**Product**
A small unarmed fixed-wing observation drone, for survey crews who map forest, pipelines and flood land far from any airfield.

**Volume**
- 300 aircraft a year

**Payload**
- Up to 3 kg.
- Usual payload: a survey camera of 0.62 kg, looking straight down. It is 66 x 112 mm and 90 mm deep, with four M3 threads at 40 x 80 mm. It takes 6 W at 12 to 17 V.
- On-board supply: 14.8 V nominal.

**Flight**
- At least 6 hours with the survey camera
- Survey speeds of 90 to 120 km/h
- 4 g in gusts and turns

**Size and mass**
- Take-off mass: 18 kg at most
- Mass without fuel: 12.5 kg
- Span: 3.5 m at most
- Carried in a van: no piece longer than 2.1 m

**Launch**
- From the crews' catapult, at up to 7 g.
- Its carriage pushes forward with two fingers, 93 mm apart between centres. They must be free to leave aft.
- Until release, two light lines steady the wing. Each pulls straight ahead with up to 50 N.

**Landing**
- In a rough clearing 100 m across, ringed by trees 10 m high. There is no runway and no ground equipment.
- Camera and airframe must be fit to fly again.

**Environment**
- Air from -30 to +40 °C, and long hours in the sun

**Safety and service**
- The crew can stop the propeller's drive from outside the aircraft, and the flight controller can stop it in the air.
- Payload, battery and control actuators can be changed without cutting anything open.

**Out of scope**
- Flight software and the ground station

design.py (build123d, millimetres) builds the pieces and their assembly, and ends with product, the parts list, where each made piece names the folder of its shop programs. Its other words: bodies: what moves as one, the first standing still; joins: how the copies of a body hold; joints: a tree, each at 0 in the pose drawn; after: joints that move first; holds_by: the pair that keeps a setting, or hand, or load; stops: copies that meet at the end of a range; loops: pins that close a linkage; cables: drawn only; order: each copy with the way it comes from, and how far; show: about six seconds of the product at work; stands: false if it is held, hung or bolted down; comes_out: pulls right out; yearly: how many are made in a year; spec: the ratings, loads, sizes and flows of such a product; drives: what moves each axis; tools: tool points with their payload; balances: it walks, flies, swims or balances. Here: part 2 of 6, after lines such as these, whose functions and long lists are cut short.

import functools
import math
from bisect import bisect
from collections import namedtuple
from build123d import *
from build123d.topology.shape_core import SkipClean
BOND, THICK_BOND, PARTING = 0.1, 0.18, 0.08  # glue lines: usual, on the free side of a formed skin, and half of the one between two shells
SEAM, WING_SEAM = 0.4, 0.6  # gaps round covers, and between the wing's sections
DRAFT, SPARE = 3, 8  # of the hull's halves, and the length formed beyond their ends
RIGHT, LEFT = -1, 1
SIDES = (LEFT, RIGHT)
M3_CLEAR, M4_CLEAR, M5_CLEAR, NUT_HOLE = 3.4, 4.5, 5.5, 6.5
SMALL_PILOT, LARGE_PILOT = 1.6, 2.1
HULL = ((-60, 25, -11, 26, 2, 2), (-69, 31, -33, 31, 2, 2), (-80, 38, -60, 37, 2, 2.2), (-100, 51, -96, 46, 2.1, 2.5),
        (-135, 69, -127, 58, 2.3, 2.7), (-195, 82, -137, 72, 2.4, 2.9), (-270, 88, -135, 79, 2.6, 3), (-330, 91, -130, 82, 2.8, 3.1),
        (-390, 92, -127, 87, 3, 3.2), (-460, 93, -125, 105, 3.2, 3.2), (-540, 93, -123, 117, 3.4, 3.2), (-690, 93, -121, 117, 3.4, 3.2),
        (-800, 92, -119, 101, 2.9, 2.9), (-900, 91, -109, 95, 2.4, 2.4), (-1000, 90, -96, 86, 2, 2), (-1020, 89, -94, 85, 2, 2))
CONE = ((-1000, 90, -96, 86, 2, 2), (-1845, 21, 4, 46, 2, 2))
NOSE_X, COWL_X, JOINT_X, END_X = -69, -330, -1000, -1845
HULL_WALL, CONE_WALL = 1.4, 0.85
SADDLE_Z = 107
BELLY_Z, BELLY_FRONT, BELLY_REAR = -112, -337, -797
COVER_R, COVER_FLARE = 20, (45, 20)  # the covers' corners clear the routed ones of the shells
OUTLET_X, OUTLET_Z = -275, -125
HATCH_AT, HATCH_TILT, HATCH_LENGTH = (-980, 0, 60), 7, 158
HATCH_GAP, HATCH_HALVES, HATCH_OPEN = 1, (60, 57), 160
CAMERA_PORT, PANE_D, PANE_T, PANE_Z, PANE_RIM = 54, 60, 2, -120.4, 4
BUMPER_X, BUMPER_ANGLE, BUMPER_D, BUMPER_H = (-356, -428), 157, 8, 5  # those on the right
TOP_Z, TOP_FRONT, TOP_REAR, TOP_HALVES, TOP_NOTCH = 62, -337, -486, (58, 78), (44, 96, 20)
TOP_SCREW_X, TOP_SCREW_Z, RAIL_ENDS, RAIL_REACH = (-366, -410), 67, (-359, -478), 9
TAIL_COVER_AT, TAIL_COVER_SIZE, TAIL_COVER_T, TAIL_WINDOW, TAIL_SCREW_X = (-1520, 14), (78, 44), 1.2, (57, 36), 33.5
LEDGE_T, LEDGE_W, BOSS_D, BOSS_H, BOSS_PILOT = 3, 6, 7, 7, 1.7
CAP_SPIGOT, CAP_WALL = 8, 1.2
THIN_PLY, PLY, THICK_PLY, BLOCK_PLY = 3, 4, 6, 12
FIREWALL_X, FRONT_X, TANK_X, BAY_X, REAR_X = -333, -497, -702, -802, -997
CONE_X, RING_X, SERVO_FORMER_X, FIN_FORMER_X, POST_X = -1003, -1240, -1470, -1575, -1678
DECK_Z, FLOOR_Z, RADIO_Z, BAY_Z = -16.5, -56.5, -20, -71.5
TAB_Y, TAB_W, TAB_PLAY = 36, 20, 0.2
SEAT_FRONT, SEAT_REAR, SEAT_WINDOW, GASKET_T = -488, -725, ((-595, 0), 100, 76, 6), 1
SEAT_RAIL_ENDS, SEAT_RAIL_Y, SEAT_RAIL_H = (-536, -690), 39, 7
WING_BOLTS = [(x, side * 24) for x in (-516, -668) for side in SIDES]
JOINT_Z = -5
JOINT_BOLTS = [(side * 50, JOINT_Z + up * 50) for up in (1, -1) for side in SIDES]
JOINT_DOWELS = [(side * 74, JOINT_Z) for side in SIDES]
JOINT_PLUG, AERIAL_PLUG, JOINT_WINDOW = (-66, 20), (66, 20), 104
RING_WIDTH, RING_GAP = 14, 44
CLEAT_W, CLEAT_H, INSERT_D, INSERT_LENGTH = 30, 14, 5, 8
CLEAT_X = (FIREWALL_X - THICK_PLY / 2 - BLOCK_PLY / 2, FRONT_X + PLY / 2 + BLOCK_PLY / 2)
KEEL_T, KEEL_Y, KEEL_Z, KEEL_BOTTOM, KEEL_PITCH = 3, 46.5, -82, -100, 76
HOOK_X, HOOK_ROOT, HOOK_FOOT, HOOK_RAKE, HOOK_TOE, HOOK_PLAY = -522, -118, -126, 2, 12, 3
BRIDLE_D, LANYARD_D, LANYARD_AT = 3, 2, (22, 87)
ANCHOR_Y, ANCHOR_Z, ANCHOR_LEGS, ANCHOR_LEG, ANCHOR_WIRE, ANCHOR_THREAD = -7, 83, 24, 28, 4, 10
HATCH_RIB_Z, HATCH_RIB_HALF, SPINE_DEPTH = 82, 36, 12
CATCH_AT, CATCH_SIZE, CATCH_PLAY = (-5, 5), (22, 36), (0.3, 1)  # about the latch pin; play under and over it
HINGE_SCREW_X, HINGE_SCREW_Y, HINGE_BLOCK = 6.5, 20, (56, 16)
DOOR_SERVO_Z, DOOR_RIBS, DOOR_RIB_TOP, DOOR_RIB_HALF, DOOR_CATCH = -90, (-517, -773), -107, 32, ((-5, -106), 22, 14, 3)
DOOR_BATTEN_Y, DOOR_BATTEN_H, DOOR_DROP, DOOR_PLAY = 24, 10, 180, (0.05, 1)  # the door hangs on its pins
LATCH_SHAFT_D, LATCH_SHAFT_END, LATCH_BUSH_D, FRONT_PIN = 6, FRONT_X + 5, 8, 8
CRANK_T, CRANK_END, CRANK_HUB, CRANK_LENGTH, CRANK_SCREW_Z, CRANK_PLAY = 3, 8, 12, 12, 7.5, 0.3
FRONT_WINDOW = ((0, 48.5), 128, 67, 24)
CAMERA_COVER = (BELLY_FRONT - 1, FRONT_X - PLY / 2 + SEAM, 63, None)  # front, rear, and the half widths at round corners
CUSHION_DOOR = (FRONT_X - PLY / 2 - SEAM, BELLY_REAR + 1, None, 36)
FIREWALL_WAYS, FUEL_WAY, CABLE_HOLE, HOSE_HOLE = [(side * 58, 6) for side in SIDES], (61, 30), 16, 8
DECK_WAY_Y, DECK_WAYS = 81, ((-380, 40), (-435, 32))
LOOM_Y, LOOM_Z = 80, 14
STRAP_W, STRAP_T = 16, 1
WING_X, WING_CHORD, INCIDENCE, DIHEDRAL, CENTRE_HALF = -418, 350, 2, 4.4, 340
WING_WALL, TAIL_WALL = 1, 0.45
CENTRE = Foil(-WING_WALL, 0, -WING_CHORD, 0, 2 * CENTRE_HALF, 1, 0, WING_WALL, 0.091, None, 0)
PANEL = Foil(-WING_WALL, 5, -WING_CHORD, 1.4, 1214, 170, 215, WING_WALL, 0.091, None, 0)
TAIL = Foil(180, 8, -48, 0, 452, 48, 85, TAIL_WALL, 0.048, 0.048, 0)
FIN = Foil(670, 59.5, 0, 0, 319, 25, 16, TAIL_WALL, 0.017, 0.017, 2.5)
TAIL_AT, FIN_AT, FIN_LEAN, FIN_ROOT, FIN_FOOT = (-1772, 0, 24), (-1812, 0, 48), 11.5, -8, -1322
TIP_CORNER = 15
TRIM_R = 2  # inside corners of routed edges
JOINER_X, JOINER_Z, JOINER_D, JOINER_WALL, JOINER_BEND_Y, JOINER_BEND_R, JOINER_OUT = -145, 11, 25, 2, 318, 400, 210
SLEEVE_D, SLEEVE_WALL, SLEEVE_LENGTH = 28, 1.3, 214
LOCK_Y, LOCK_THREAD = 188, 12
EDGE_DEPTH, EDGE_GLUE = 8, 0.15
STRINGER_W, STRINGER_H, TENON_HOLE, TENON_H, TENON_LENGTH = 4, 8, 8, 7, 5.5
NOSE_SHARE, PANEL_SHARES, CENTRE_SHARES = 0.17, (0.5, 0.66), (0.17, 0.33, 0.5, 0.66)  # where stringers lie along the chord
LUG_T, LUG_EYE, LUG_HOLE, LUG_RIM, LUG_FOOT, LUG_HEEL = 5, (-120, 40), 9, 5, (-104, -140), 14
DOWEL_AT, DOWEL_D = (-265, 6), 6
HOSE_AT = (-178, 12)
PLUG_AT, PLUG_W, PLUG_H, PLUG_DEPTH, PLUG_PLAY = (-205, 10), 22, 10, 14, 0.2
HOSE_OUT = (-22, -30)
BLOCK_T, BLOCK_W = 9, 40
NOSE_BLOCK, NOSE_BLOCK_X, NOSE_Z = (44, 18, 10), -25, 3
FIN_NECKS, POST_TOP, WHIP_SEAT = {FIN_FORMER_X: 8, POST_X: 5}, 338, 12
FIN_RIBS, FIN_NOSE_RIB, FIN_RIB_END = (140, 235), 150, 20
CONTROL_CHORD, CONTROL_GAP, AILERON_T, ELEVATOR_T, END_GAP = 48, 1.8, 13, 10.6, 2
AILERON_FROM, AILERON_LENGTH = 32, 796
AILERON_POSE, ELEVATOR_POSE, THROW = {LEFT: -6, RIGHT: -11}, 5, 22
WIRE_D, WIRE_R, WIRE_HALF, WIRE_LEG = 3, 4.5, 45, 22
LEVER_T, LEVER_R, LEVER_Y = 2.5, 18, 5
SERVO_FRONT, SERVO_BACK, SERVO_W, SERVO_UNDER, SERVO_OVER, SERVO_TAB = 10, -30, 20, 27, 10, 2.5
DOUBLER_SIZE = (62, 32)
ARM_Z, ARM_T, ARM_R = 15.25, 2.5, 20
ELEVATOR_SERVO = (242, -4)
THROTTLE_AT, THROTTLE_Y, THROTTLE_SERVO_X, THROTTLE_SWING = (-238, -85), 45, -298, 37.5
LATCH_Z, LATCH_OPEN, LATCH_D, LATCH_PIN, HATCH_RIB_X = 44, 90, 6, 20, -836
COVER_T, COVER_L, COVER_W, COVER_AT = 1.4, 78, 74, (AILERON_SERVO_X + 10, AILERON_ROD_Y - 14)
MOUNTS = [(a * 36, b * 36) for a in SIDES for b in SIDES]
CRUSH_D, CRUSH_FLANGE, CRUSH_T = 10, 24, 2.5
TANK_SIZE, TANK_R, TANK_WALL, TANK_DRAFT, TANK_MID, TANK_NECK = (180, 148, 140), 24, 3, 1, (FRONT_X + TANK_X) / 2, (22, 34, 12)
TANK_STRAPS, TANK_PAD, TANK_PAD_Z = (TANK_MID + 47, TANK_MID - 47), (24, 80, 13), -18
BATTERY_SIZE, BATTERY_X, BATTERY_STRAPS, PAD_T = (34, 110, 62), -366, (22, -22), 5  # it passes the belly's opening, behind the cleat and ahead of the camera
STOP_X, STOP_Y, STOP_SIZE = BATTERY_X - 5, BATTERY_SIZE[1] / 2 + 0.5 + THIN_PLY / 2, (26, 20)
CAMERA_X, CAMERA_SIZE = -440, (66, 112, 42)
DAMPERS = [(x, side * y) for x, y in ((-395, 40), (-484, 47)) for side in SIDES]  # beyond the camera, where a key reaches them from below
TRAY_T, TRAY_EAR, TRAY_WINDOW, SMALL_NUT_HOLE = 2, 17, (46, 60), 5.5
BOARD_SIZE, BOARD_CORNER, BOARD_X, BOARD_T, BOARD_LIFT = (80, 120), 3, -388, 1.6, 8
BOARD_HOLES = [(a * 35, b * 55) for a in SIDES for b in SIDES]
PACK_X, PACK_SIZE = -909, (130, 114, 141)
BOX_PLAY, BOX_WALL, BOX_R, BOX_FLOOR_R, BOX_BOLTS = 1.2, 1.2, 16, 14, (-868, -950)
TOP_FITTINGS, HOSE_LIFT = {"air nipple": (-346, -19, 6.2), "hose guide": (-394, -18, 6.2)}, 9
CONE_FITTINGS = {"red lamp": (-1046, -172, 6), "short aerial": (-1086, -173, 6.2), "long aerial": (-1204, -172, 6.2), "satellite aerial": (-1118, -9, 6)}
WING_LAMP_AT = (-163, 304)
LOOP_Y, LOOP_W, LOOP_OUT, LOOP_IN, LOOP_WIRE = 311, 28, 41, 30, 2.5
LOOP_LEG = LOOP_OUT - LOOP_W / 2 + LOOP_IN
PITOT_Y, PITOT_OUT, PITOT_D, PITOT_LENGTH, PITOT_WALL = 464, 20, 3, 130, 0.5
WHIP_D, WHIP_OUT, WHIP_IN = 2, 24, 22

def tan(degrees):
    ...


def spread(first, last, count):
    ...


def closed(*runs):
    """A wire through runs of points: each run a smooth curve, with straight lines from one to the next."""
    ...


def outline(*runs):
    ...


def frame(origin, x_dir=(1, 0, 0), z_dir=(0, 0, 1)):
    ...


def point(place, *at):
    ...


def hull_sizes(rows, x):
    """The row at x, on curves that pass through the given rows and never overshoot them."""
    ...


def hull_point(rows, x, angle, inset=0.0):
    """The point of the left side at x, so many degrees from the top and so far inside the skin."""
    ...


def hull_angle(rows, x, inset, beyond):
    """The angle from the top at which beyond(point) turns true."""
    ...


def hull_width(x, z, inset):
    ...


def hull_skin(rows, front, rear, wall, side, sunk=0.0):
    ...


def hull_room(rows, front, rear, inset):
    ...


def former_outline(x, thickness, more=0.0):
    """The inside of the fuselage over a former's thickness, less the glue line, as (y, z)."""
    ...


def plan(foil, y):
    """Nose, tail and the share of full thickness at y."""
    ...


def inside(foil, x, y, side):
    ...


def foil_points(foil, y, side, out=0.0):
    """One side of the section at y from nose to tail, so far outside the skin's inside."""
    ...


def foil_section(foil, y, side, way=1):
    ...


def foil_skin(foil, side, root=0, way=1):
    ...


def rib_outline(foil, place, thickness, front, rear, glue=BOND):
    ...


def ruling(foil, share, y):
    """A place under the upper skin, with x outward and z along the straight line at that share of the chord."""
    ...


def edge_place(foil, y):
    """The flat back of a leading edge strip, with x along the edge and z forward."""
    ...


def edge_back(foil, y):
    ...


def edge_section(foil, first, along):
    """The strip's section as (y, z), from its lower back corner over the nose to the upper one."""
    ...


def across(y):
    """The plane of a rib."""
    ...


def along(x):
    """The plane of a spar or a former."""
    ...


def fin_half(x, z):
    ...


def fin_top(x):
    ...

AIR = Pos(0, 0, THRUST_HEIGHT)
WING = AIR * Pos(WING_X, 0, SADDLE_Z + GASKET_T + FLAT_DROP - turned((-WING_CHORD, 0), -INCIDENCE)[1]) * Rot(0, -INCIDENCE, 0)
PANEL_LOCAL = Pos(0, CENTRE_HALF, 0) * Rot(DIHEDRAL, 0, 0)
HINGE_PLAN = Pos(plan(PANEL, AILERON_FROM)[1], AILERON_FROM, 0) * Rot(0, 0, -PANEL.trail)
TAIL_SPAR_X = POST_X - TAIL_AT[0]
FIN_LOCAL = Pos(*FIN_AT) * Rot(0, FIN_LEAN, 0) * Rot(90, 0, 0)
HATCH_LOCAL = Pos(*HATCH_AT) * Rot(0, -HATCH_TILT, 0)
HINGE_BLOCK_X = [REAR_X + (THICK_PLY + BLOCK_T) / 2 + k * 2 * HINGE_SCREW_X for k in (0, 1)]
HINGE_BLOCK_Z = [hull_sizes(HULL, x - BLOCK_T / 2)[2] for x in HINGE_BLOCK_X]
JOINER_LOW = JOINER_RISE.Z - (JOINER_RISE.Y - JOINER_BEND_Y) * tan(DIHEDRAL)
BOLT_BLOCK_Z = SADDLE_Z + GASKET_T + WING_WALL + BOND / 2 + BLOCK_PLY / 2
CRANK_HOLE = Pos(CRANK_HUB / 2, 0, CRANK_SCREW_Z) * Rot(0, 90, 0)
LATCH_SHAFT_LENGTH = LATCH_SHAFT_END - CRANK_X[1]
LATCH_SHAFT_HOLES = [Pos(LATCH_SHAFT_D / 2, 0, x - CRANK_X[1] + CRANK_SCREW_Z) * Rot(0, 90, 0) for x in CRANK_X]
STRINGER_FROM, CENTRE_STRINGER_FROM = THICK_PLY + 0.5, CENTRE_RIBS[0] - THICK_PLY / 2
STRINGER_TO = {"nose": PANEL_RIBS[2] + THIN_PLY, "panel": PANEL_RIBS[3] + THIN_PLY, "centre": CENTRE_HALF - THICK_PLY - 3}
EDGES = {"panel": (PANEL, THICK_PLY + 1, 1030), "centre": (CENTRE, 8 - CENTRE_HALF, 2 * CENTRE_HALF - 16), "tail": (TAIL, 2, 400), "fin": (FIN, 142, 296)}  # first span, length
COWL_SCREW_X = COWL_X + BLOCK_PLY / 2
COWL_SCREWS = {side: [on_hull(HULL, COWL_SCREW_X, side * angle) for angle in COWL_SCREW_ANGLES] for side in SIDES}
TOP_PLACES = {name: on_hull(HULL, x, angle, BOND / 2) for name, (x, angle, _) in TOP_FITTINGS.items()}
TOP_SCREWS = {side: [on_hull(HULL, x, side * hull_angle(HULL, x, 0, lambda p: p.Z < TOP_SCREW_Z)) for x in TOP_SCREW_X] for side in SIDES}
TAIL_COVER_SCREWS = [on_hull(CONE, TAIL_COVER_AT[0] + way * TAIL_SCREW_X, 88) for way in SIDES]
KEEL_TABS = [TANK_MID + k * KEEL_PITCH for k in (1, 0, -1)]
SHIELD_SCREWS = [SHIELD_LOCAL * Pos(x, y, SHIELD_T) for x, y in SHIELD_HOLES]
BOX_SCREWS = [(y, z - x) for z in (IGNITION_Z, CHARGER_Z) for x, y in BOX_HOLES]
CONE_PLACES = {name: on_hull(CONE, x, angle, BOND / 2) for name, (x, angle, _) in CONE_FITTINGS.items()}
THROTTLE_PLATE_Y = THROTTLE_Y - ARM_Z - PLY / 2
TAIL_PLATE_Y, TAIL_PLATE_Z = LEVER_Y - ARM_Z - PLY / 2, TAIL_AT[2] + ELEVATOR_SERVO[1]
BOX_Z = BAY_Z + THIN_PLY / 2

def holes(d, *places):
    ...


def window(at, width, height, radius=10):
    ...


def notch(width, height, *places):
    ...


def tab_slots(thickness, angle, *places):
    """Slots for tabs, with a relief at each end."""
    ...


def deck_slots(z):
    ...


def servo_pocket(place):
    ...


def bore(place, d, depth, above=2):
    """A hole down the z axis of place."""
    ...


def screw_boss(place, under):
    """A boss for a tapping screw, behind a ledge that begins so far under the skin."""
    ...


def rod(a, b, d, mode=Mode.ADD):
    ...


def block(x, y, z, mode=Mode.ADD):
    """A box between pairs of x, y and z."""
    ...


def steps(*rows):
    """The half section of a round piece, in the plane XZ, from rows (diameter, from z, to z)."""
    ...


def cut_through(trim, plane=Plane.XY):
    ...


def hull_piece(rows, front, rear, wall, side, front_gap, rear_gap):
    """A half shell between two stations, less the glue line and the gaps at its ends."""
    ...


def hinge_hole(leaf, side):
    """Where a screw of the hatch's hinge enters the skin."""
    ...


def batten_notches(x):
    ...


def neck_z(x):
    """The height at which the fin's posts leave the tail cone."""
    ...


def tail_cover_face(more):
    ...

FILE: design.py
def cone_trim(side):
    """The slot for the tailplane and the elevator wire, notches for the fin's posts, and on the left the way to the servo."""
    top, bottom = ([(p.X + TAIL_AT[0], p.Z + TAIL_AT[2]) for p in foil_points(TAIL, 18, side, TAIL_WALL + BOND)[:-1]] for side in (1, -1))
    with BuildSketch() as trim:
        add(outline(top[:0:-1] + bottom))
        with Locations((TAIL_AT[0], TAIL_AT[2])):
            with Locations((-CONTROL_CHORD / 2, 0)):
                SlotCenterToCenter(CONTROL_CHORD, 7.5)
            with Locations(Rot(0, 0, -ELEVATOR_POSE) * Pos(-WIRE_LEG / 2, 0)):
                SlotCenterToCenter(WIRE_LEG, WIRE_D + 1)
        if side == LEFT:
            tail_cover_face(SEAM)
        for x in FIN_NECKS:
            with Locations((x, neck_z(x))):
                RectangleRounded(PLY + 4 * TRIM_R, 12, TRIM_R, align=(Align.CENTER, Align.MIN))
    return trim.sketch


def cone_holes(side):
    return [(CONE_PLACES[name], d) for name, (_, _, d) in CONE_FITTINGS.items()] if side == RIGHT else []


def make_cone_shell(side):
    half, trim = hull_piece(CONE, JOINT_X, END_X, CONE_WALL, side, SEAM, BOND), cone_trim(side)
    with BuildPart() as shell:
        add(half)
        cut_through(trim, Plane.XZ)
        for place, d in cone_holes(side):
            bore(place, d, 4)
    return shell.part


def make_left_cone_shell():
    return make_cone_shell(LEFT)


def make_right_cone_shell():
    return make_cone_shell(RIGHT)


def cone_patch(sunk, wall, more):
    """A layer of the cone's left side, so much larger all round than the elevator servo's cover."""
    with BuildPart() as patch:
        add(hull_skin(CONE, SERVO_FORMER_X, FIN_FORMER_X, wall, LEFT, sunk))
        with BuildSketch(Plane.XZ):
            tail_cover_face(more)
        extrude(amount=100, both=True, mode=Mode.INTERSECT)
    return patch.part


def make_tail_servo_cover():
    patch = cone_patch(CONE_WALL - TAIL_COVER_T, TAIL_COVER_T, 0)
    with BuildPart() as cover:
        add(patch)
        for place in TAIL_COVER_SCREWS:
            bore(place, 2.4, 3)
    return cover.part


def make_tail_servo_frame():
    patch = cone_patch(CONE_WALL + BOND / 2, LEDGE_T, LEDGE_W)
    with BuildPart() as ledge:
        add(patch)
        with BuildSketch(Plane.XZ):
            with Locations(TAIL_COVER_AT):
                RectangleRounded(*TAIL_WINDOW, 4)
        extrude(amount=100, both=True, mode=Mode.SUBTRACT)
        for place in TAIL_COVER_SCREWS:
            screw_boss(place, CONE_WALL)
    return ledge.part


def make_tail_cap():
    radius = CONE[-1][1]
    spigot = radius - CONE_WALL - 0.5
    with BuildPart() as cap:
        with BuildSketch(Plane.XZ):
            with BuildLine():
                RadiusArc((0, radius), (radius, 0), radius)
                Polyline((radius, 0), (spigot, 0), (spigot, -CAP_SPIGOT + 0.5), (spigot - 0.5, -CAP_SPIGOT), (spigot - CAP_WALL, -CAP_SPIGOT), (spigot - CAP_WALL, 1))
                RadiusArc((spigot - CAP_WALL, 1), (0, radius - CAP_WALL), -(radius - CAP_WALL))
                Line((0, radius - CAP_WALL), (0, radius))
            make_face()
        revolve(axis=Axis.Z)
    return cap.part


def corner_trim(front, rear, half_front, half_rear, flare=COVER_FLARE, radius=COVER_R):
    """What is routed off a cover: its ends, with round corners where a half width is given."""
    def end(x, half, way):
        return [(x, -way * half), (x, way * half), (x - way * flare[0], way * (half + flare[1]))] if half else [(x, -way * 90), (x, way * 90)]
    def before(x, half, way):
        return [(x - way * flare[0], -way * (half + flare[1]))] if half else []
    with BuildSketch() as keep:
        Polygon(*before(front, half_front, 1), *end(front, half_front, 1), *before(rear, half_rear, -1), *end(rear, half_rear, -1), align=None)
        fillet([v for v in keep.vertices() if abs(v.X - front) < 0.01 and half_front or abs(v.X - rear) < 0.01 and half_rear], radius)
    with BuildSketch() as trim:
        with Locations(((front + rear) / 2, 0)):
            Rectangle(front - rear + 80, 240)
        add(keep.sketch, mode=Mode.SUBTRACT)
    return trim.sketch


def hatch_trim():
    """With a notch for the parachute's bridle."""
    edge = corner_trim(HATCH_LENGTH - HATCH_GAP, HATCH_GAP, *HATCH_HALVES)
    with BuildSketch() as trim:
        add(edge)
        with Locations((HATCH_LENGTH + 2, ANCHOR_Y)):
            RectangleRounded(16, 18, 4)
    return trim.sketch


def hatch_holes():
    return [HATCH_LOCAL.inverse() * hinge_hole(1, side) for side in SIDES]


def make_hatch():
    trim = hatch_trim()
    with BuildPart() as hatch:
        for side in SIDES:
            add(HATCH_LOCAL.inverse() * hull_skin(HULL, BAY_X, JOINT_X, HULL_WALL, side))
        split(bisect_by=Plane.XY.offset(BOND), keep=Keep.TOP)
        cut_through(trim)
        for place in hatch_holes():
            bore(place, M3_CLEAR, 5)
    return hatch.part


def top_cover_trim():
    """With a notch where the wing lies on its seat."""
    edge = corner_trim(TOP_FRONT - 1, TOP_REAR + 1, *TOP_HALVES, (16, 24), 4)
    with BuildSketch() as trim:
        add(edge)
        with Locations((TOP_REAR + 1, 0)):
            RectangleRounded(*TOP_NOTCH)
    return trim.sketch


def top_cover_holes():
    return [(TOP_PLACES[name], d) for name, (_, _, d) in TOP_FITTINGS.items()] + [(place, 2.4) for side in SIDES for place in TOP_SCREWS[side]]


def make_top_cover():
    trim = top_cover_trim()
    with BuildPart() as cover:
        for side in SIDES:
            add(hull_skin(HULL, TOP_FRONT + 10, TOP_REAR - 10, HULL_WALL, side))
        split(bisect_by=Plane.XY.offset(TOP_Z + SEAM), keep=Keep.TOP)
        cut_through(trim)
        for place, d in top_cover_holes():
            bore(place, d, 5)
    return cover.part


def make_cover_rail(side):
    """It is bonded behind the shell's edge, and the top cover is screwed to it."""
    with BuildPart() as rail:
        add(hull_skin(HULL, TOP_FRONT + 10, TOP_REAR - 10, LEDGE_T, side, HULL_WALL + BOND / 2))
        block(RAIL_ENDS, (0, side * 100), (TOP_Z - RAIL_REACH, TOP_Z + RAIL_REACH), Mode.INTERSECT)
        for place in TOP_SCREWS[side]:
            screw_boss(place, HULL_WALL)
    return rail.part


def make_left_cover_rail():
    return make_cover_rail(LEFT)


def make_right_cover_rail():
    return make_cover_rail(RIGHT)


def make_belly_cover(front, rear, trim):
    with BuildPart() as cover:
        for side in SIDES:
            add(hull_skin(HULL, front + 10, rear - 10, HULL_WALL, side))
        split(bisect_by=Plane.XY.offset(BELLY_Z - SEAM), keep=Keep.BOTTOM)
        cut_through(trim)
    return cover.part


def camera_cover_trim():
    edge = corner_trim(*CAMERA_COVER)
    with BuildSketch() as trim:
        add(edge)
        with Locations((CAMERA_X, 0)):
            Circle(CAMERA_PORT / 2)
        with Locations(*((x, 0) for x in CLEAT_X)):
            Circle(M3_CLEAR / 2)
    return trim.sketch


def make_camera_cover():
    return make_belly_cover(*CAMERA_COVER[:2], camera_cover_trim())


def make_bumper():
    """Four keep the camera's cover and pane off the ground."""
    with BuildPart() as bumper:
        revolve(steps((BUMPER_D, 0, BUMPER_H)), Axis.Z)
        fillet(bumper.edges().sort_by(Axis.Z)[-1], 0.4 * BUMPER_D)
    return bumper.part


def make_window_frame():
    """It is bonded behind the camera's port, and the pane is bedded in it."""
    top = Pos(CAMERA_X, 0, PANE_Z + PANE_T + 0.4)
    with BuildPart() as ring:
        add(hull_room(HULL, CAMERA_X + PANE_D, CAMERA_X - PANE_D, HULL_WALL + BOND / 2))
        rod(point(top, 0, 0, 0), point(top, 0, 0, -12), PANE_D + 2 * PANE_RIM, Mode.INTERSECT)
        bore(top, CAMERA_PORT + 1, 12)
        bore(top, PANE_D + 2, PANE_T + 0.4 + BOND)
    return ring.part


def cushion_door_trim():
    """With slots for the launch hooks."""
    edge = corner_trim(*CUSHION_DOOR)
    with BuildSketch() as trim:
        add(edge)
        with Locations(*((HOOK_X - HOOK_RAKE - HOOK_PLAY, side * KEEL_Y) for side in SIDES)):
            RectangleRounded(60, KEEL_T + 2, TRIM_R, align=(Align.MIN, Align.CENTER))
    return trim.sketch


def make_cushion_door():
    return make_belly_cover(*CUSHION_DOOR[:2], cushion_door_trim())


# ---------------------------------------------------------------- frame of the fuselage

def make_firewall():
    with BuildPart() as wall:
        with BuildSketch():
            add(former_outline(FIREWALL_X, THICK_PLY))
            holes(CRUSH_D + 2 * BOND, *MOUNTS)
            holes(CABLE_HOLE, *FIREWALL_WAYS)
            holes(HOSE_HOLE, FUEL_WAY)
            holes(M3_CLEAR, *BOX_SCREWS)
            holes(SMALL_PILOT, *((place.position.Y, place.position.Z) for place in SHIELD_SCREWS))
            deck_slots(DECK_Z)
            tab_slots(PLY, 90, (THROTTLE_PLATE_Y, THROTTLE_AT[1]))
        extrude(amount=THICK_PLY / 2, both=True)
    return wall.part


def cowl_pilots():
    return [along(COWL_SCREW_X).inverse() * place for side in SIDES for place in COWL_SCREWS[side]]


def make_cowl_ring():
    with BuildPart() as ring:
        with BuildSketch():
            add(former_outline(COWL_SCREW_X, BLOCK_PLY, BOND))
            add(former_outline(COWL_SCREW_X, BLOCK_PLY, RING_WIDTH), mode=Mode.SUBTRACT)
            notch(2 * RING_GAP, 60, (0, OUTLET_Z))
        extrude(amount=BLOCK_PLY / 2, both=True)
        for place in cowl_pilots():
            bore(place, LARGE_PILOT, RING_WIDTH + 4)
    return ring.part


def seat_tenon():
    """Cuts a former's top down to the wing seat, leaving a tab."""
    notch(200, 40, (0, SADDLE_Z - THICK_PLY + 20))
    with Locations((0, SADDLE_Z - THICK_PLY)):
        Rectangle(TAB_W, 2 * THICK_PLY - 0.4)


def keel_slots():
    tab_slots(KEEL_T, 90, *((side * KEEL_Y, KEEL_Z) for side in SIDES))


def make_front_former():
    with BuildPart() as former:
        with BuildSketch():
            add(former_outline(FRONT_X, PLY))
            seat_tenon()
            window(*FRONT_WINDOW)
            holes(LATCH_BUSH_D + BOND, (0, DOOR_SERVO_Z))
            for side in SIDES:
                window((side * 23, KEEL_Z - 2), 20, 28, 9)
                window((side * LOOM_Y, LOOM_Z), 8, 24, 3.5)
            deck_slots(DECK_Z)
            deck_slots(FLOOR_Z)
            keel_slots()
        extrude(amount=PLY / 2, both=True)
    return former.part


def make_tank_former():
    with BuildPart() as former:
        with BuildSketch():
            add(former_outline(TANK_X, PLY))
            seat_tenon()
            window((0, 40), 128, 84, 24)
            for side in SIDES:
                window((side * LOOM_Y, LOOM_Z), 8, 24, 3.5)
            keel_slots()
            window((0, KEEL_Z - 4), 64, 30, 12)
            notch(THIN_PLY + 2, 2 * DOOR_BATTEN_H + 1, *((side * DOOR_BATTEN_Y, door_floor(TANK_X)) for side in SIDES))
            deck_slots(RADIO_Z)
            deck_slots(FLOOR_Z)
        extrude(amount=PLY / 2, both=True)
    return former.part


def make_bay_former():
    with BuildPart() as former:
        with BuildSketch():
            add(former_outline(BAY_X, PLY))
            servo_pocket(Pos(0, LATCH_Z))
            window((0, 9), 152, 30)
            window((0, -46), 120, 28)
            servo_pocket(Pos(0, DOOR_SERVO_Z))
            notch(TAB_W + TAB_PLAY, THICK_PLY + TAB_PLAY, (ANCHOR_Y, ANCHOR_Z))
            deck_slots(RADIO_Z)
            deck_slots(BAY_Z)
        extrude(amount=PLY / 2, both=True)
    return former.part


def joint_face(x, bolt_hole, dowel_hole):
    add(former_outline(x, THICK_PLY))
    holes(JOINT_WINDOW, (0, JOINT_Z))
    holes(bolt_hole, *JOINT_BOLTS)
    holes(dowel_hole, *JOINT_DOWELS)
    notch(PLUG_H + PLUG_PLAY, PLUG_W + PLUG_PLAY, JOINT_PLUG, AERIAL_PLUG)


def make_rear_former():
    with BuildPart() as former:
        with BuildSketch():
            joint_face(REAR_X, M5_CLEAR, DOWEL_D + 0.3)
            deck_slots(BAY_Z)
        extrude(amount=THICK_PLY / 2, both=True)
    return former.part


def make_cone_former():
    with BuildPart() as former:
        with BuildSketch():
            joint_face(CONE_X, NUT_HOLE, DOWEL_D + BOND)
        extrude(amount=THICK_PLY / 2, both=True)
    return former.part


def deck_face(front, front_t, rear, rear_t, half):
    """A deck between two formers, with two tabs through each."""
    with Locations(((front - front_t / 2 + rear + rear_t / 2) / 2, 0)):
        Rectangle(front - rear - (front_t + rear_t) / 2, 2 * half)
    with Locations(*(((front + front_t / 2 + rear - rear_t / 2) / 2, side * TAB_Y) for side in SIDES)):
        Rectangle(front - rear + (front_t + rear_t) / 2, TAB_W)


def fit_to_shells(front, rear, z):
    """Cuts a deck's sides to the inside of the fuselage, less the glue line."""
    edge = [(x, min(hull_width(x, z + way * THIN_PLY / 2, HULL_WALL + BOND) for way in SIDES)) for x in spread(front + SPARE, rear - SPARE, 8)]
    add(outline(edge, [(x, -y) for x, y in edge[::-1]]), mode=Mode.INTERSECT)


def make_equipment_deck():
    with BuildPart() as deck:
        with BuildSketch():
            deck_face(FIREWALL_X, THICK_PLY, FRONT_X, PLY, 100)
            fit_to_shells(FIREWALL_X, FRONT_X, DECK_Z)
            for x, length in DECK_WAYS:
                for side in SIDES:
                    window((x, side * DECK_WAY_Y), length, 10, 4.5)
            notch(TAB_W + TAB_PLAY, THIN_PLY + TAB_PLAY, *((STOP_X, side * STOP_Y) for side in SIDES))
            holes(SMALL_NUT_HOLE, *DAMPERS)
            holes(M3_CLEAR, *((BOARD_X + x, y) for x, y in BOARD_HOLES))
            notch(THIN_PLY, STRAP_W + 1, *((BATTERY_X + way * (BATTERY_SIZE[0] + THIN_PLY) / 2, y) for way in SIDES for y in BATTERY_STRAPS))
            window((-416, 0), 42, 60)
        extrude(amount=THIN_PLY / 2, both=True)
    return deck.part


def make_battery_stop():
    with BuildPart() as stop:
        with BuildSketch() as face:
            Rectangle(*STOP_SIZE, align=(Align.CENTER, Align.MAX))
            fillet(face.vertices().group_by(Axis.Y)[0], 5)
            Rectangle(TAB_W, THIN_PLY, align=(Align.CENTER, Align.MIN))
        extrude(amount=THIN_PLY / 2, both=True)
    return stop.part


def make_tank_floor():
    with BuildPart() as deck:
        with BuildSketch():
            deck_face(FRONT_X, PLY, TANK_X, PLY, 100)
            fit_to_shells(FRONT_X, TANK_X, FLOOR_Z)
            notch(STRAP_W + 1, THIN_PLY, *((x, side * (TANK_SIZE[1] + THIN_PLY) / 2) for x in TANK_STRAPS for side in SIDES))
            tab_slots(KEEL_T, 0, *((x, side * KEEL_Y) for x in KEEL_TABS for side in SIDES))
            window((TANK_MID, 0), 56, 56)
        extrude(amount=THIN_PLY / 2, both=True)
    return deck.part


def make_radio_deck():
    with BuildPart() as deck:
        with BuildSketch():
            deck_face(TANK_X, PLY, BAY_X, PLY, 56)
            for side in SIDES:
                window(((TANK_X + BAY_X) / 2, side * 36), 64, 18, 8)
        extrude(amount=THIN_PLY / 2, both=True)
    return deck.part


def make_bay_floor():
    with BuildPart() as deck:
        with BuildSketch():
            deck_face(BAY_X, PLY, REAR_X, THICK_PLY, 50)
            holes(SMALL_NUT_HOLE, *((x, 0) for x in BOX_BOLTS))
            window((BAY_X - 34, 0), 36, 70)
            window((PACK_X, 0), 52, 70)
        extrude(amount=THIN_PLY / 2, both=True)
    return deck.part


def seat_face():
    edge = [hull_point(HULL, x, hull_angle(HULL, x, HULL_WALL, lambda p: p.Z < SADDLE_Z + BOND), HULL_WALL) for x in spread(SEAT_FRONT, SEAT_REAR, 24)]
    add(outline([(p.X, p.Y) for p in edge], [(p.X, -p.Y) for p in edge[::-1]]))
    holes(NUT_HOLE, *WING_BOLTS)
    window(*SEAT_WINDOW)


def make_seat_gasket():
    """It keeps the wing from chafing, and is hard enough for the bolts to clamp through."""
    with BuildPart() as gasket:
        with BuildSketch():
            seat_face()
        extrude(amount=GASKET_T / 2, both=True)
    return gasket.part


def make_wing_seat():
    with BuildPart() as seat:
        with BuildSketch():
            seat_face()
            tab_slots(PLY, 90, (FRONT_X, 0), (TANK_X, 0))
        extrude(amount=THICK_PLY / 2, both=True)
    return seat.part


def make_seat_rail(side):
    """It fills the corner under the wing seat, and carries its loads into the shell."""
    under = SADDLE_Z - THICK_PLY
    with BuildPart() as rail:
        add(hull_room(HULL, FRONT_X, TANK_X, HULL_WALL + BOND))
        block(SEAT_RAIL_ENDS, (side * SEAT_RAIL_Y, side * 100), (under - SEAT_RAIL_H, under), Mode.INTERSECT)
    return rail.part


def make_left_seat_rail():
    return make_seat_rail(LEFT)


def make_right_seat_rail():
    return make_seat_rail(RIGHT)


def make_anchor_block():
    with BuildPart() as anchor:
        with BuildSketch():
            RectangleRounded(ANCHOR_LEGS + 16, TAB_W, 2)
            holes(ANCHOR_WIRE + 0.2, *((way * ANCHOR_LEGS / 2, 0) for way in SIDES))
        extrude(amount=THICK_PLY / 2, both=True)
    return anchor.part


def make_anchor_packer():
    """It lies on the anchor block against the former, and holds a leg of the riser eye close under the skin."""
    with BuildPart() as packer:
        with BuildSketch():
            RectangleRounded(ANCHOR_LEGS - PLY, TAB_W, 2)
            holes(ANCHOR_WIRE + 0.2, (0, 0))
        extrude(amount=BLOCK_T / 2, both=True)
    return packer.part


def make_staple(wire, width, leg):
    """A U of wire in the plane XZ, its bow above z = 0."""
    with BuildPart() as staple:
        with BuildLine(Plane.XZ) as path:
            Line((-width / 2, -leg), (-width / 2, 0))
            RadiusArc((-width / 2, 0), (width / 2, 0), width / 2)
            Line((width / 2, 0), (width / 2, -leg))
        with BuildSketch(Plane.XY.offset(-leg)):
            with Locations((-width / 2, 0)):
                Circle(wire / 2)
        sweep(path=path.line)
    return staple.part


def make_riser_eye():
    return make_staple(ANCHOR_WIRE, ANCHOR_LEGS, ANCHOR_LEG)


def make_wing_loop():
    return make_staple(LOOP_WIRE, LOOP_W, LOOP_LEG)


def make_cleat():
    with BuildPart() as cleat:
        with BuildSketch():
            Polygon((-4, 0.3), (4, 0.3), (CLEAT_W / 2, 1.5), (CLEAT_W / 2, CLEAT_H), (-CLEAT_W / 2, CLEAT_H), (-CLEAT_W / 2, 1.5), align=None)
        extrude(amount=BLOCK_PLY / 2, both=True)
        bore(Rot(90, 0, 0), INSERT_D + BOND, CLEAT_H + 2)
    return cleat.part


def make_launch_keel():
    """It carries the tank floor. Its hook stands below the belly, so that the carriage's finger stays outside the skin and leaves aft."""
    front, rear, top = FRONT_X - PLY / 2, TANK_X + PLY / 2, FLOOR_Z - THIN_PLY / 2
    with BuildPart() as keel:
        with BuildSketch() as face:
            Polygon((front, top), (rear, top), (rear, KEEL_Z - 14), (HOOK_X, KEEL_BOTTOM), (HOOK_X, HOOK_ROOT),
                    (HOOK_X - HOOK_RAKE, HOOK_FOOT), (HOOK_X - HOOK_RAKE + HOOK_TOE, HOOK_FOOT), (front, HOOK_ROOT + 2), align=None)
            fillet([v for v in face.vertices() if v.Y < KEEL_Z - 15], 2)
            with Locations((TANK_MID, KEEL_Z)):
                Rectangle(FRONT_X - TANK_X + PLY, TAB_W)
            with Locations(*((x, FLOOR_Z) for x in KEEL_TABS)):
                Rectangle(TAB_W, THIN_PLY)
            notch(STRAP_W + 2, 2 * STRAP_T + 2, *((x, top) for x in TANK_STRAPS))
            for x in spread(TANK_MID + 44, TANK_MID - 70, 3):
                window((x, KEEL_Z + 2), 30, 20, 8)
        extrude(amount=KEEL_T / 2, both=True)
    return keel.part


def make_hatch_rib():
    """It stiffens the hatch, and its hook reaches under the latch pin."""
    pin, (under, over) = Pos(0, LATCH_Z + ARM_R), CATCH_PLAY
    with BuildPart() as rib:
        with BuildSketch():
            add(former_outline(HATCH_RIB_X, THIN_PLY))
            with Locations((0, HATCH_RIB_Z)):
                Rectangle(2 * HATCH_RIB_HALF, 40, align=(Align.CENTER, Align.MIN), mode=Mode.INTERSECT)
            with Locations(pin * Pos(*CATCH_AT)):
                RectangleRounded(*CATCH_SIZE, 3)
            with Locations((0, LATCH_Z)):
                SlotArc(Edge.make_circle(ARM_R + (over - under) / 2, start_angle=50, end_angle=93), LATCH_D + under + over, mode=Mode.SUBTRACT)
            holes(THIN_PLY, LANYARD_AT)
        extrude(amount=THIN_PLY / 2, both=True)
    return rib.part

def make_hatch_spine():
    """It carries the hinge's moment to the rib."""
    ridge = [(x, hull_point(HULL, x, 1, HULL_WALL + THICK_BOND).Z) for x in spread(HATCH_RIB_X - THIN_PLY / 2, HINGE_BLOCK_X[1] + BLOCK_T / 2, 8)]
    with BuildPart() as spine:
        with BuildSketch():
            add(outline(ridge, [(ridge[-1][0], ridge[-1][1] - SPINE_DEPTH)], [(ridge[0][0], ridge[0][1] - SPINE_DEPTH)]))
        extrude(amount=THIN_PLY / 2, both=True)
    return spine.part


def hinge_pilots():
    return [(Pos(0, 0, HINGE_BLOCK_Z[0]) * along(HINGE_BLOCK_X[0])).inverse() * hinge_hole(0, side) for side in SIDES]


def make_hinge_block():
    """It lies under a leaf of the hatch's hinge, and takes its screws."""
    width, height = HINGE_BLOCK
    with BuildPart() as part:
        with BuildSketch():
            add(Pos(0, -HINGE_BLOCK_Z[0]) * former_outline(HINGE_BLOCK_X[0], BLOCK_T))
            with Locations((0, -height)):
                Rectangle(width, 2 * height, align=(Align.CENTER, Align.MIN), mode=Mode.INTERSECT)
        extrude(amount=BLOCK_T / 2, both=True)
        for place in hinge_pilots():
            bore(place, LARGE_PILOT, height)
    return part.part


def door_floor(x):
    """The inside of the cushion's door under a batten."""
    angle = hull_angle(HULL, x, HULL_WALL, lambda p: p.Z < BELLY_Z and p.Y < DOOR_BATTEN_Y + THIN_PLY / 2)
    return hull_point(HULL, x, angle, HULL_WALL).Z + BOND / 2


def make_door_batten():
    """It stiffens the cushion's door from rib to rib."""
    floor = [(x, door_floor(x)) for x in spread(DOOR_RIBS[0] - THIN_PLY / 2, DOOR_RIBS[1] + THIN_PLY / 2, 8)]
    with BuildPart() as batten:
        with BuildSketch():
            add(outline(floor, [(x, z + DOOR_BATTEN_H) for x, z in floor[::-1]]))
        extrude(amount=THIN_PLY / 2, both=True)
    return batten.part


def door_rib(x):
    """Its hook reaches over a latch pin. Nothing else holds the door, so it drops straight down when both pins have turned away."""
    near, far = DOOR_PLAY
    with BuildPart() as rib:
        with BuildSketch():
            add(former_outline(x, THIN_PLY))
            with Locations((0, DOOR_RIB_TOP)):
                Rectangle(2 * DOOR_RIB_HALF, 40, align=(Align.CENTER, Align.MAX), mode=Mode.INTERSECT)
            with Locations(DOOR_CATCH[0]):
                RectangleRounded(*DOOR_CATCH[1:])
            with Locations((0, DOOR_SERVO_Z)):
                SlotArc(Edge.make_circle(ARM_R + (far - near) / 2, start_angle=267, end_angle=330), LATCH_D + near + far, mode=Mode.SUBTRACT)
        extrude(amount=THIN_PLY / 2, both=True)
    return rib.part


def make_door_front_rib():
    return door_rib(DOOR_RIBS[0])


def make_door_rib():
    return door_rib(DOOR_RIBS[1])


def make_latch_shaft():
    """It carries the door servo's turn to the front pin. The servo bears its rear end, and a bush in the front former the other."""
    with BuildPart() as shaft:
        revolve(steps((LATCH_SHAFT_D, 0, LATCH_SHAFT_LENGTH)), Axis.Z)
        for place in LATCH_SHAFT_HOLES:
            bore(place, 3, LATCH_SHAFT_D + 1)
    return shaft.part


def make_latch_crank():
    """A latch pin is screwed to its end, and a cross screw fixes it on the shaft."""
    with BuildPart() as crank:
        revolve(steps((CRANK_HUB, 0, CRANK_LENGTH)), Axis.Z)
        block((0, CRANK_HUB / 2), (-CRANK_END / 2, CRANK_END / 2), (0, CRANK_LENGTH))
        with BuildSketch():
            SlotCenterPoint((ARM_R / 2, 0), (ARM_R, 0), CRANK_END)
        extrude(amount=CRANK_T)
        bore(Pos(0, 0, CRANK_LENGTH), LATCH_SHAFT_D + CRANK_PLAY, CRANK_LENGTH + 1)
        bore(Pos(ARM_R, 0, CRANK_T), M3_CLEAR, CRANK_T + 1)
        bore(CRANK_HOLE, M3_CLEAR, CRANK_HUB / 2)
    return crank.part


def make_parachute_box():
    """Its smooth walls lead the pack from the floor to the hatch's sill. It lifts out to free the tail bolts."""
    length, width = (size + 2 * (BOX_PLAY + BOX_WALL) for size in PACK_SIZE[:2])
    with BuildPart() as box:
        for inset, mode in ((0, Mode.ADD), (BOX_WALL, Mode.SUBTRACT)):
            with BuildPart(mode=mode) as body:
                with BuildSketch(Plane.XY.offset(BOX_Z + inset)):
                    with Locations((PACK_X, 0)):
                        RectangleRounded(length - 2 * inset, width - 2 * inset, BOX_R - inset)
                extrude(amount=PACK_SIZE[2] + 20)
                fillet(body.edges().group_by(Axis.Z)[0], BOX_FLOOR_R - inset)
        split(bisect_by=Plane(HATCH_LOCAL).offset(-SEAM), keep=Keep.BOTTOM)
        for x in BOX_BOLTS:
            bore(Pos(x, 0, BOX_Z + BOX_WALL), M4_CLEAR, 2 * BOX_WALL)
    return box.part


def servo_plate(front, rear, shaft, tabs):
    """A plate along the fuselage with a servo's pocket, and a tab of each length at its ends."""
    with BuildPart() as plate:
        with BuildSketch():
            with Locations(((front + rear) / 2, 0)):
                Rectangle(front - rear, 36)
            with Locations(((front + tabs[0] + rear - tabs[1]) / 2, 0)):
                Rectangle(front - rear + sum(tabs), TAB_W)
            servo_pocket(Pos(shaft, 0) * Rot(0, 0, 180))
        extrude(amount=PLY / 2, both=True)
    return plate.part


def make_servo_doubler():
    with BuildPart() as doubler:
        with BuildSketch():
            with Locations(((SERVO_FRONT + SERVO_BACK) / 2, 0)):
                RectangleRounded(*DOUBLER_SIZE, 3)
            servo_pocket(Pos(0, 0))
        extrude(amount=THICK_PLY / 2, both=True)
    return doubler.part


def make_throttle_plate():
    return servo_plate(42, COWL_X - THROTTLE_SERVO_X, 0, (0, THICK_PLY))


def make_elevator_plate():
    x = TAIL_AT[0] + ELEVATOR_SERVO[0]
    return servo_plate(SERVO_FORMER_X - THIN_PLY / 2 - x, FIN_FORMER_X + PLY / 2 - x, 0, (THIN_PLY, PLY))


def make_cone_ring():
    with BuildPart() as ring:
        with BuildSketch():
            add(former_outline(RING_X, THIN_PLY))
            add(former_outline(RING_X, THIN_PLY, 11), mode=Mode.SUBTRACT)
            batten_notches(RING_X)
        extrude(amount=THIN_PLY / 2, both=True)
    return ring.part


def make_servo_former():
    with BuildPart() as former:
        with BuildSketch():
            add(former_outline(SERVO_FORMER_X, THIN_PLY))
            notch(PLY + TAB_PLAY, TAB_W + TAB_PLAY, (TAIL_PLATE_Y, TAIL_PLATE_Z))
            batten_notches(SERVO_FORMER_X)
            window((16, 12), 38, 62, 18)
            window((-29, 14), 16, 44, 7)
        extrude(amount=THIN_PLY / 2, both=True)
    return former.part


def fin_tongue(x, top):
    """The part of a former that stands in the fin, on a neck through the cone."""
    foot = hull_sizes(CONE, x + PLY / 2)[2] + 1
    edge = [(min(fin_half(x + way * PLY / 2, z) for way in SIDES) - THICK_BOND, z) for z in (foot + (top - foot) * math.sin(math.radians(a)) for a in spread(0, 80, 20))]
    add(outline(edge, [(-y, z) for y, z in edge[::-1]]))
    with Locations((0, foot - 3)):
        Rectangle(2 * FIN_NECKS[x], 10)


def make_fin_former():
    with BuildPart() as former:
        with BuildSketch():
            add(former_outline(FIN_FORMER_X, PLY))
            fin_tongue(FIN_FORMER_X, fin_top(FIN_FORMER_X) - 30)
            notch(PLY + TAB_PLAY, TAB_W + TAB_PLAY, (TAIL_PLATE_Y, TAIL_PLATE_Z))
            window((LEVER_Y + 30, 1), 60, 10, 4)
            holes(14, (8, 34))
        extrude(amount=PLY / 2, both=True)
    return former.part


def fin_rib(z, front, rear):
    edge = [(x, min(fin_half(x, z + way * THIN_PLY / 2) for way in SIDES) - THICK_BOND) for x in spread(front, rear, 12)]
    with BuildPart() as rib:
        with BuildSketch():
            add(outline(edge, [(x, -y) for x, y in edge[::-1]]))
        extrude(amount=THIN_PLY / 2, both=True)
    return rib.part


def fin_rear_rib(z):
    return fin_rib(z, POST_X - PLY / 2, FIN_AT[0] + (z - FIN_AT[2]) * tan(FIN_LEAN) + FIN_RIB_END)


def make_lower_fin_rib():
    return fin_rear_rib(FIN_RIBS[0])


def make_upper_fin_rib():
    return fin_rear_rib(FIN_RIBS[1])


def make_fin_nose_rib():
    back = Plane(FIN_LOCAL * edge_place(FIN, EDGES["fin"][1]))
    front = back.origin.X - (FIN_NOSE_RIB + THIN_PLY / 2 - back.origin.Z) * back.z_dir.Z / back.z_dir.X
    return fin_rib(FIN_NOSE_RIB, front - BOND, FIN_FORMER_X + PLY / 2)


def tail_half():
    return inside(TAIL, TAIL_SPAR_X + PLY / 2, 0, 1) + TAIL_WALL + THICK_BOND


def make_fin_post():
    with BuildPart() as post:
        with BuildSketch():
            add(former_outline(POST_X, PLY))
            notch(100, 100, (0, TAIL_AT[2] + tail_half() - 50))
            fin_tongue(POST_X, POST_TOP)
            notch(WHIP_D + BOND, 2 * WHIP_SEAT, (0, POST_TOP))
        extrude(amount=PLY / 2, both=True)
    return post.part


def make_tail_saddle():
    with BuildPart() as saddle:
        with BuildSketch():
            add(former_outline(POST_X, PLY))
            notch(100, 100, (0, TAIL_AT[2] - tail_half() + 50))
            window((LEVER_Y + 30, 18), 60, 40, 4)
        extrude(amount=PLY / 2, both=True)
    return saddle.part


# ---------------------------------------------------------------- wing, tailplane and fin

def edge_trim(foil, first, corner=TIP_CORNER):
    """What is routed off along the trailing edge and the tip."""
    end = foil.span - 0.3
    tail = lambda y: (plan(foil, y)[1] + 0.3, y)
    with BuildSketch() as keep:
        Polygon(tail(first - 20), (foil.nose + 60, first - 20), (foil.nose + 60, end), tail(end), align=None)
        fillet(keep.vertices().group_by(Axis.Y)[-1].sort_by(Axis.X)[0], corner)
    with BuildSketch() as trim:
        with Locations((foil.tail - 30, first - 15)):
            Rectangle(plan(foil, end)[0] + 60 - foil.tail, foil.span - first + 35, align=Align.MIN)
        add(keep.sketch, mode=Mode.SUBTRACT)
    return trim.sketch


def panel_trim(side, upper):
    edge = edge_trim(PANEL, 0)
    with BuildSketch() as trim:
        add(edge)
        with Locations(HINGE_PLAN * Pos(-20, -END_GAP)):
            RectangleRounded(CONTROL_CHORD + CONTROL_GAP + 20.3, AILERON_LENGTH + 2 * END_GAP, TRIM_R, align=Align.MIN)
        if not upper:
            with Locations(HINGE_PLAN * Pos(CONTROL_CHORD + COVER_AT[0], COVER_AT[1])):
                RectangleRounded(COVER_L + 2 * SEAM, COVER_W + 2 * SEAM, 5)
            with Locations((JOINER_X, LOCK_Y)):
                Circle(4.5)
        elif side == RIGHT:
            with Locations((plan(PANEL, PITOT_Y)[0] + 2, PITOT_Y)):
                SlotCenterToCenter(4, PITOT_D + 0.4)
        if side == RIGHT:
            mirror(about=Plane.XZ, mode=Mode.REPLACE)
    return trim.sketch


def edge_holes(foil, d, *spans):
    """Holes through the leading edge of an upper skin."""
    return [(Pos(plan(foil, abs(y))[0] + 2, y, NOSE_Z) * Rot(0, 90, 0), d + 0.2, 6) for y in spans]


def centre_holes(upper):
    return edge_holes(CENTRE, LOOP_WIRE, *(side * LOOP_Y + way * LOOP_W / 2 for side in SIDES for way in SIDES)) if upper else []


def trimmed_skin(lofts, trim, borings=()):
    with SkipClean(), BuildPart() as skin:
        add(lofts, clean=False)
        extrude(trim.faces(), amount=200, both=True, clean=False, mode=Mode.SUBTRACT)
        for place, d, depth in borings:
            add(place * Solid.make_cylinder(d / 2, depth, Plane.XY.offset(-depth)), clean=False, mode=Mode.SUBTRACT)
    return skin.part


def make_panel_skin(side, upper):
    return trimmed_skin(foil_skin(PANEL, 1 if upper else -1, way=side), panel_trim(side, upper))


def make_left_upper_skin():
    return make_panel_skin(LEFT, True)


def make_left_lower_skin():
    return make_panel_skin(LEFT, False)


def make_right_upper_skin():
    return make_panel_skin(RIGHT, True)


def make_right_lower_skin():
    return make_panel_skin(RIGHT, False)


def centre_trim(upper):
    """The ends lean with the panels' dihedral."""
    side = 1 if upper else -1
    points = foil_points(CENTRE, 0, side, WING_WALL if upper else 0)
    end = [(p.X, CENTRE_HALF - p.Z * tan(DIHEDRAL) - WING_SEAM) for p in points[3:]]
    with BuildSketch() as trim:
        add(outline([(10, end[0][1])], end, [(-WING_CHORD - 10, end[-1][1])], [(-WING_CHORD - 10, CENTRE_HALF + 20)], [(10, CENTRE_HALF + 20)]))
        if not upper:
            with Locations(WING_LAMP_AT):
                Circle(3)
        mirror(about=Plane.XZ)
        with Locations(*((point(WING.inverse() * AIR, x, y, SADDLE_Z + 30 * upper).X, y) for x, y in WING_BOLTS)):
            Circle(6 if upper else 5)
        if not upper:
            with Locations((-190, 0)):
                RectangleRounded(44, 44, 10)
            with Locations(HOSE_OUT):
                Circle(3.5)
        else:
            with Locations((sum(LUG_FOOT) / 2, 0)):
                RectangleRounded(LUG_FOOT[0] - LUG_FOOT[1] + 4, LUG_T + 1, TRIM_R)
    return trim.sketch


def make_centre_skin(upper):
    section = foil_section(CENTRE, 0, 1 if upper else -1)
    return trimmed_skin(Solid.make_loft([Pos(0, y, 0) * section for y in spread(-CENTRE_HALF - 2, CENTRE_HALF + 2, 8)]), centre_trim(upper), centre_holes(upper))


def make_centre_upper_skin():
    return make_centre_skin(True)


def make_centre_lower_skin():
    return make_centre_skin(False)


def stringer_notches(foil, y, thickness, *shares):
    for share in shares:
        line = Plane(ruling(foil, share, y))
        skew = thickness * abs(line.z_dir.X), thickness * abs(line.z_dir.Z)
        with Locations(Pos(line.origin.X, line.origin.Z) * Rot(0, 0, math.degrees(math.atan2(-line.x_dir.X, line.x_dir.Z)))):
            Rectangle(STRINGER_W + BOND + skew[0], 2 * STRINGER_H + BOND + skew[1], mode=Mode.SUBTRACT)


def make_stringer(length):
    """It keeps the upper skin from buckling."""
    with BuildPart() as strip:
        with BuildSketch():
            Rectangle(STRINGER_H, STRINGER_W, align=(Align.MAX, Align.CENTER))
        extrude(amount=length)
    return strip.part


def make_nose_stringer():
    return make_stringer(STRINGER_TO["nose"] - STRINGER_FROM)


def make_panel_stringer():
    return make_stringer(STRINGER_TO["panel"] - STRINGER_FROM)


def make_centre_stringer():
    return make_stringer(STRINGER_TO["centre"] - CENTRE_STRINGER_FROM)


def edge_borings(name, way=1):
    """For the pitot tube in the right panel, and for the wire loops in the centre section."""
    foil, first, _ = EDGES[name]
    spans = {("panel", RIGHT): [(PITOT_Y, PITOT_D)], ("centre", LEFT): [(side * LOOP_Y + k * LOOP_W / 2, LOOP_WIRE) for side in SIDES for k in SIDES]}
    places = [(edge_place(foil, first).inverse() * frame((plan(foil, abs(y))[0], y, NOSE_Z), (0, 1, 0), (1, 0, 0)), d) for y, d in spans.get((name, way), ())]
    flip = lambda v: Vector(way * v.X, v.Y, v.Z)
    return [(Plane(flip(place.position), z_dir=flip(Plane(place).z_dir)).location, d + 0.2, EDGE_DEPTH + 2) for place, d in places]


def make_leading_edge(name, way=1):
    """Both skins lap on to it."""
    foil, first, length = EDGES[name]
    with BuildPart() as strip:
        add(Solid.make_loft([closed([(way * x, y, z) for y, z in edge_section(foil, first, x)]) for x in (0, length)]))
        for boring in edge_borings(name, way):
            bore(*boring)
    return strip.part


def make_left_leading_edge():
    return make_leading_edge("panel", LEFT)


def make_right_leading_edge():
    return make_leading_edge("panel", RIGHT)


def make_centre_leading_edge():
    return make_leading_edge("centre")


def make_tailplane_leading_edge():
    return make_leading_edge("tail")


def make_fin_leading_edge():
    return make_leading_edge("fin")


def make_centre_rib():
    with BuildPart() as rib:
        with BuildSketch():
            add(rib_outline(CENTRE, across(0), THICK_PLY, edge_back(CENTRE, 0), -WING_CHORD + 14))
            holes(JOINER_D + 0.2, (JOINER_X, JOINER_LOW))
            stringer_notches(CENTRE, 0, THICK_PLY, *CENTRE_SHARES)
            window((-48, 5), 40, 14, 6)
            window((-196, 7), 44, 12, 5)
        extrude(amount=THICK_PLY / 2, both=True)
    return rib.part


def make_bridle_lug():
    """It sits on the joiner, with its heel on the rear bolt block, and takes the parachute's opening shock."""
    seat = [point(WING.inverse() * AIR, WING_BOLTS[2][0] + BLOCK_W / 2 - back, 0, BOLT_BLOCK_Z + BLOCK_PLY / 2) for back in (LUG_HEEL, -2)]
    roof = lambda x: (x, inside(CENTRE, x, 0, 1) - THICK_BOND)
    ring, floor = JOINER_D / 2 + 9, -inside(CENTRE, JOINER_X - JOINER_D, 0, -1) + 0.3
    eye_r = LUG_HOLE / 2 + LUG_RIM
    with BuildPart() as lug:
        with BuildSketch():
            add(outline([roof(x) for x in spread(seat[0].X, LUG_FOOT[1], 6)], [(LUG_FOOT[1], roof(LUG_FOOT[1])[1] + 2)], [(LUG_EYE[0] - eye_r / 2, LUG_EYE[1] + eye_r * 0.8)],
                        [(LUG_EYE[0] + eye_r * 0.8, LUG_EYE[1] + eye_r / 2)], [roof(LUG_FOOT[0])], [(LUG_FOOT[0], JOINER_LOW + 8)], [(JOINER_X + ring, JOINER_LOW - 2)],
                        [(JOINER_X + ring - 4, floor)], [(JOINER_X - ring, floor)], [(seat[1].X + 12, seat[1].Z)], [(seat[1].X, seat[1].Z)], [(seat[0].X, seat[0].Z)]))
            with Locations(LUG_EYE):
                Circle(eye_r)
            holes(LUG_HOLE, LUG_EYE)
            holes(JOINER_D + 0.2, (JOINER_X, JOINER_LOW))
        extrude(amount=LUG_T / 2, both=True)
    return lug.part


def joint_rib(foil, place, tube_hole, dowel_hole):
    with BuildPart() as rib:
        with BuildSketch():
            add(rib_outline(foil, place, THICK_PLY, -3.5, -WING_CHORD + 18))
            holes(tube_hole, (JOINER_X, JOINER_Z))
            holes(dowel_hole, DOWEL_AT)
            holes(HOSE_HOLE, HOSE_AT)
            notch(PLUG_W + PLUG_PLAY, PLUG_H + PLUG_PLAY, PLUG_AT)
            window((-78, 10), 64, 20, 9)
        extrude(amount=THICK_PLY / 2, both=True)
    return rib.part


def make_end_rib():
    return joint_rib(CENTRE, PANEL_LOCAL * across(-THICK_PLY / 2), JOINER_D + 0.2, DOWEL_D + BOND)


def make_root_rib():
    return joint_rib(PANEL, across(THICK_PLY / 2), SLEEVE_D + BOND, DOWEL_D + 0.3)
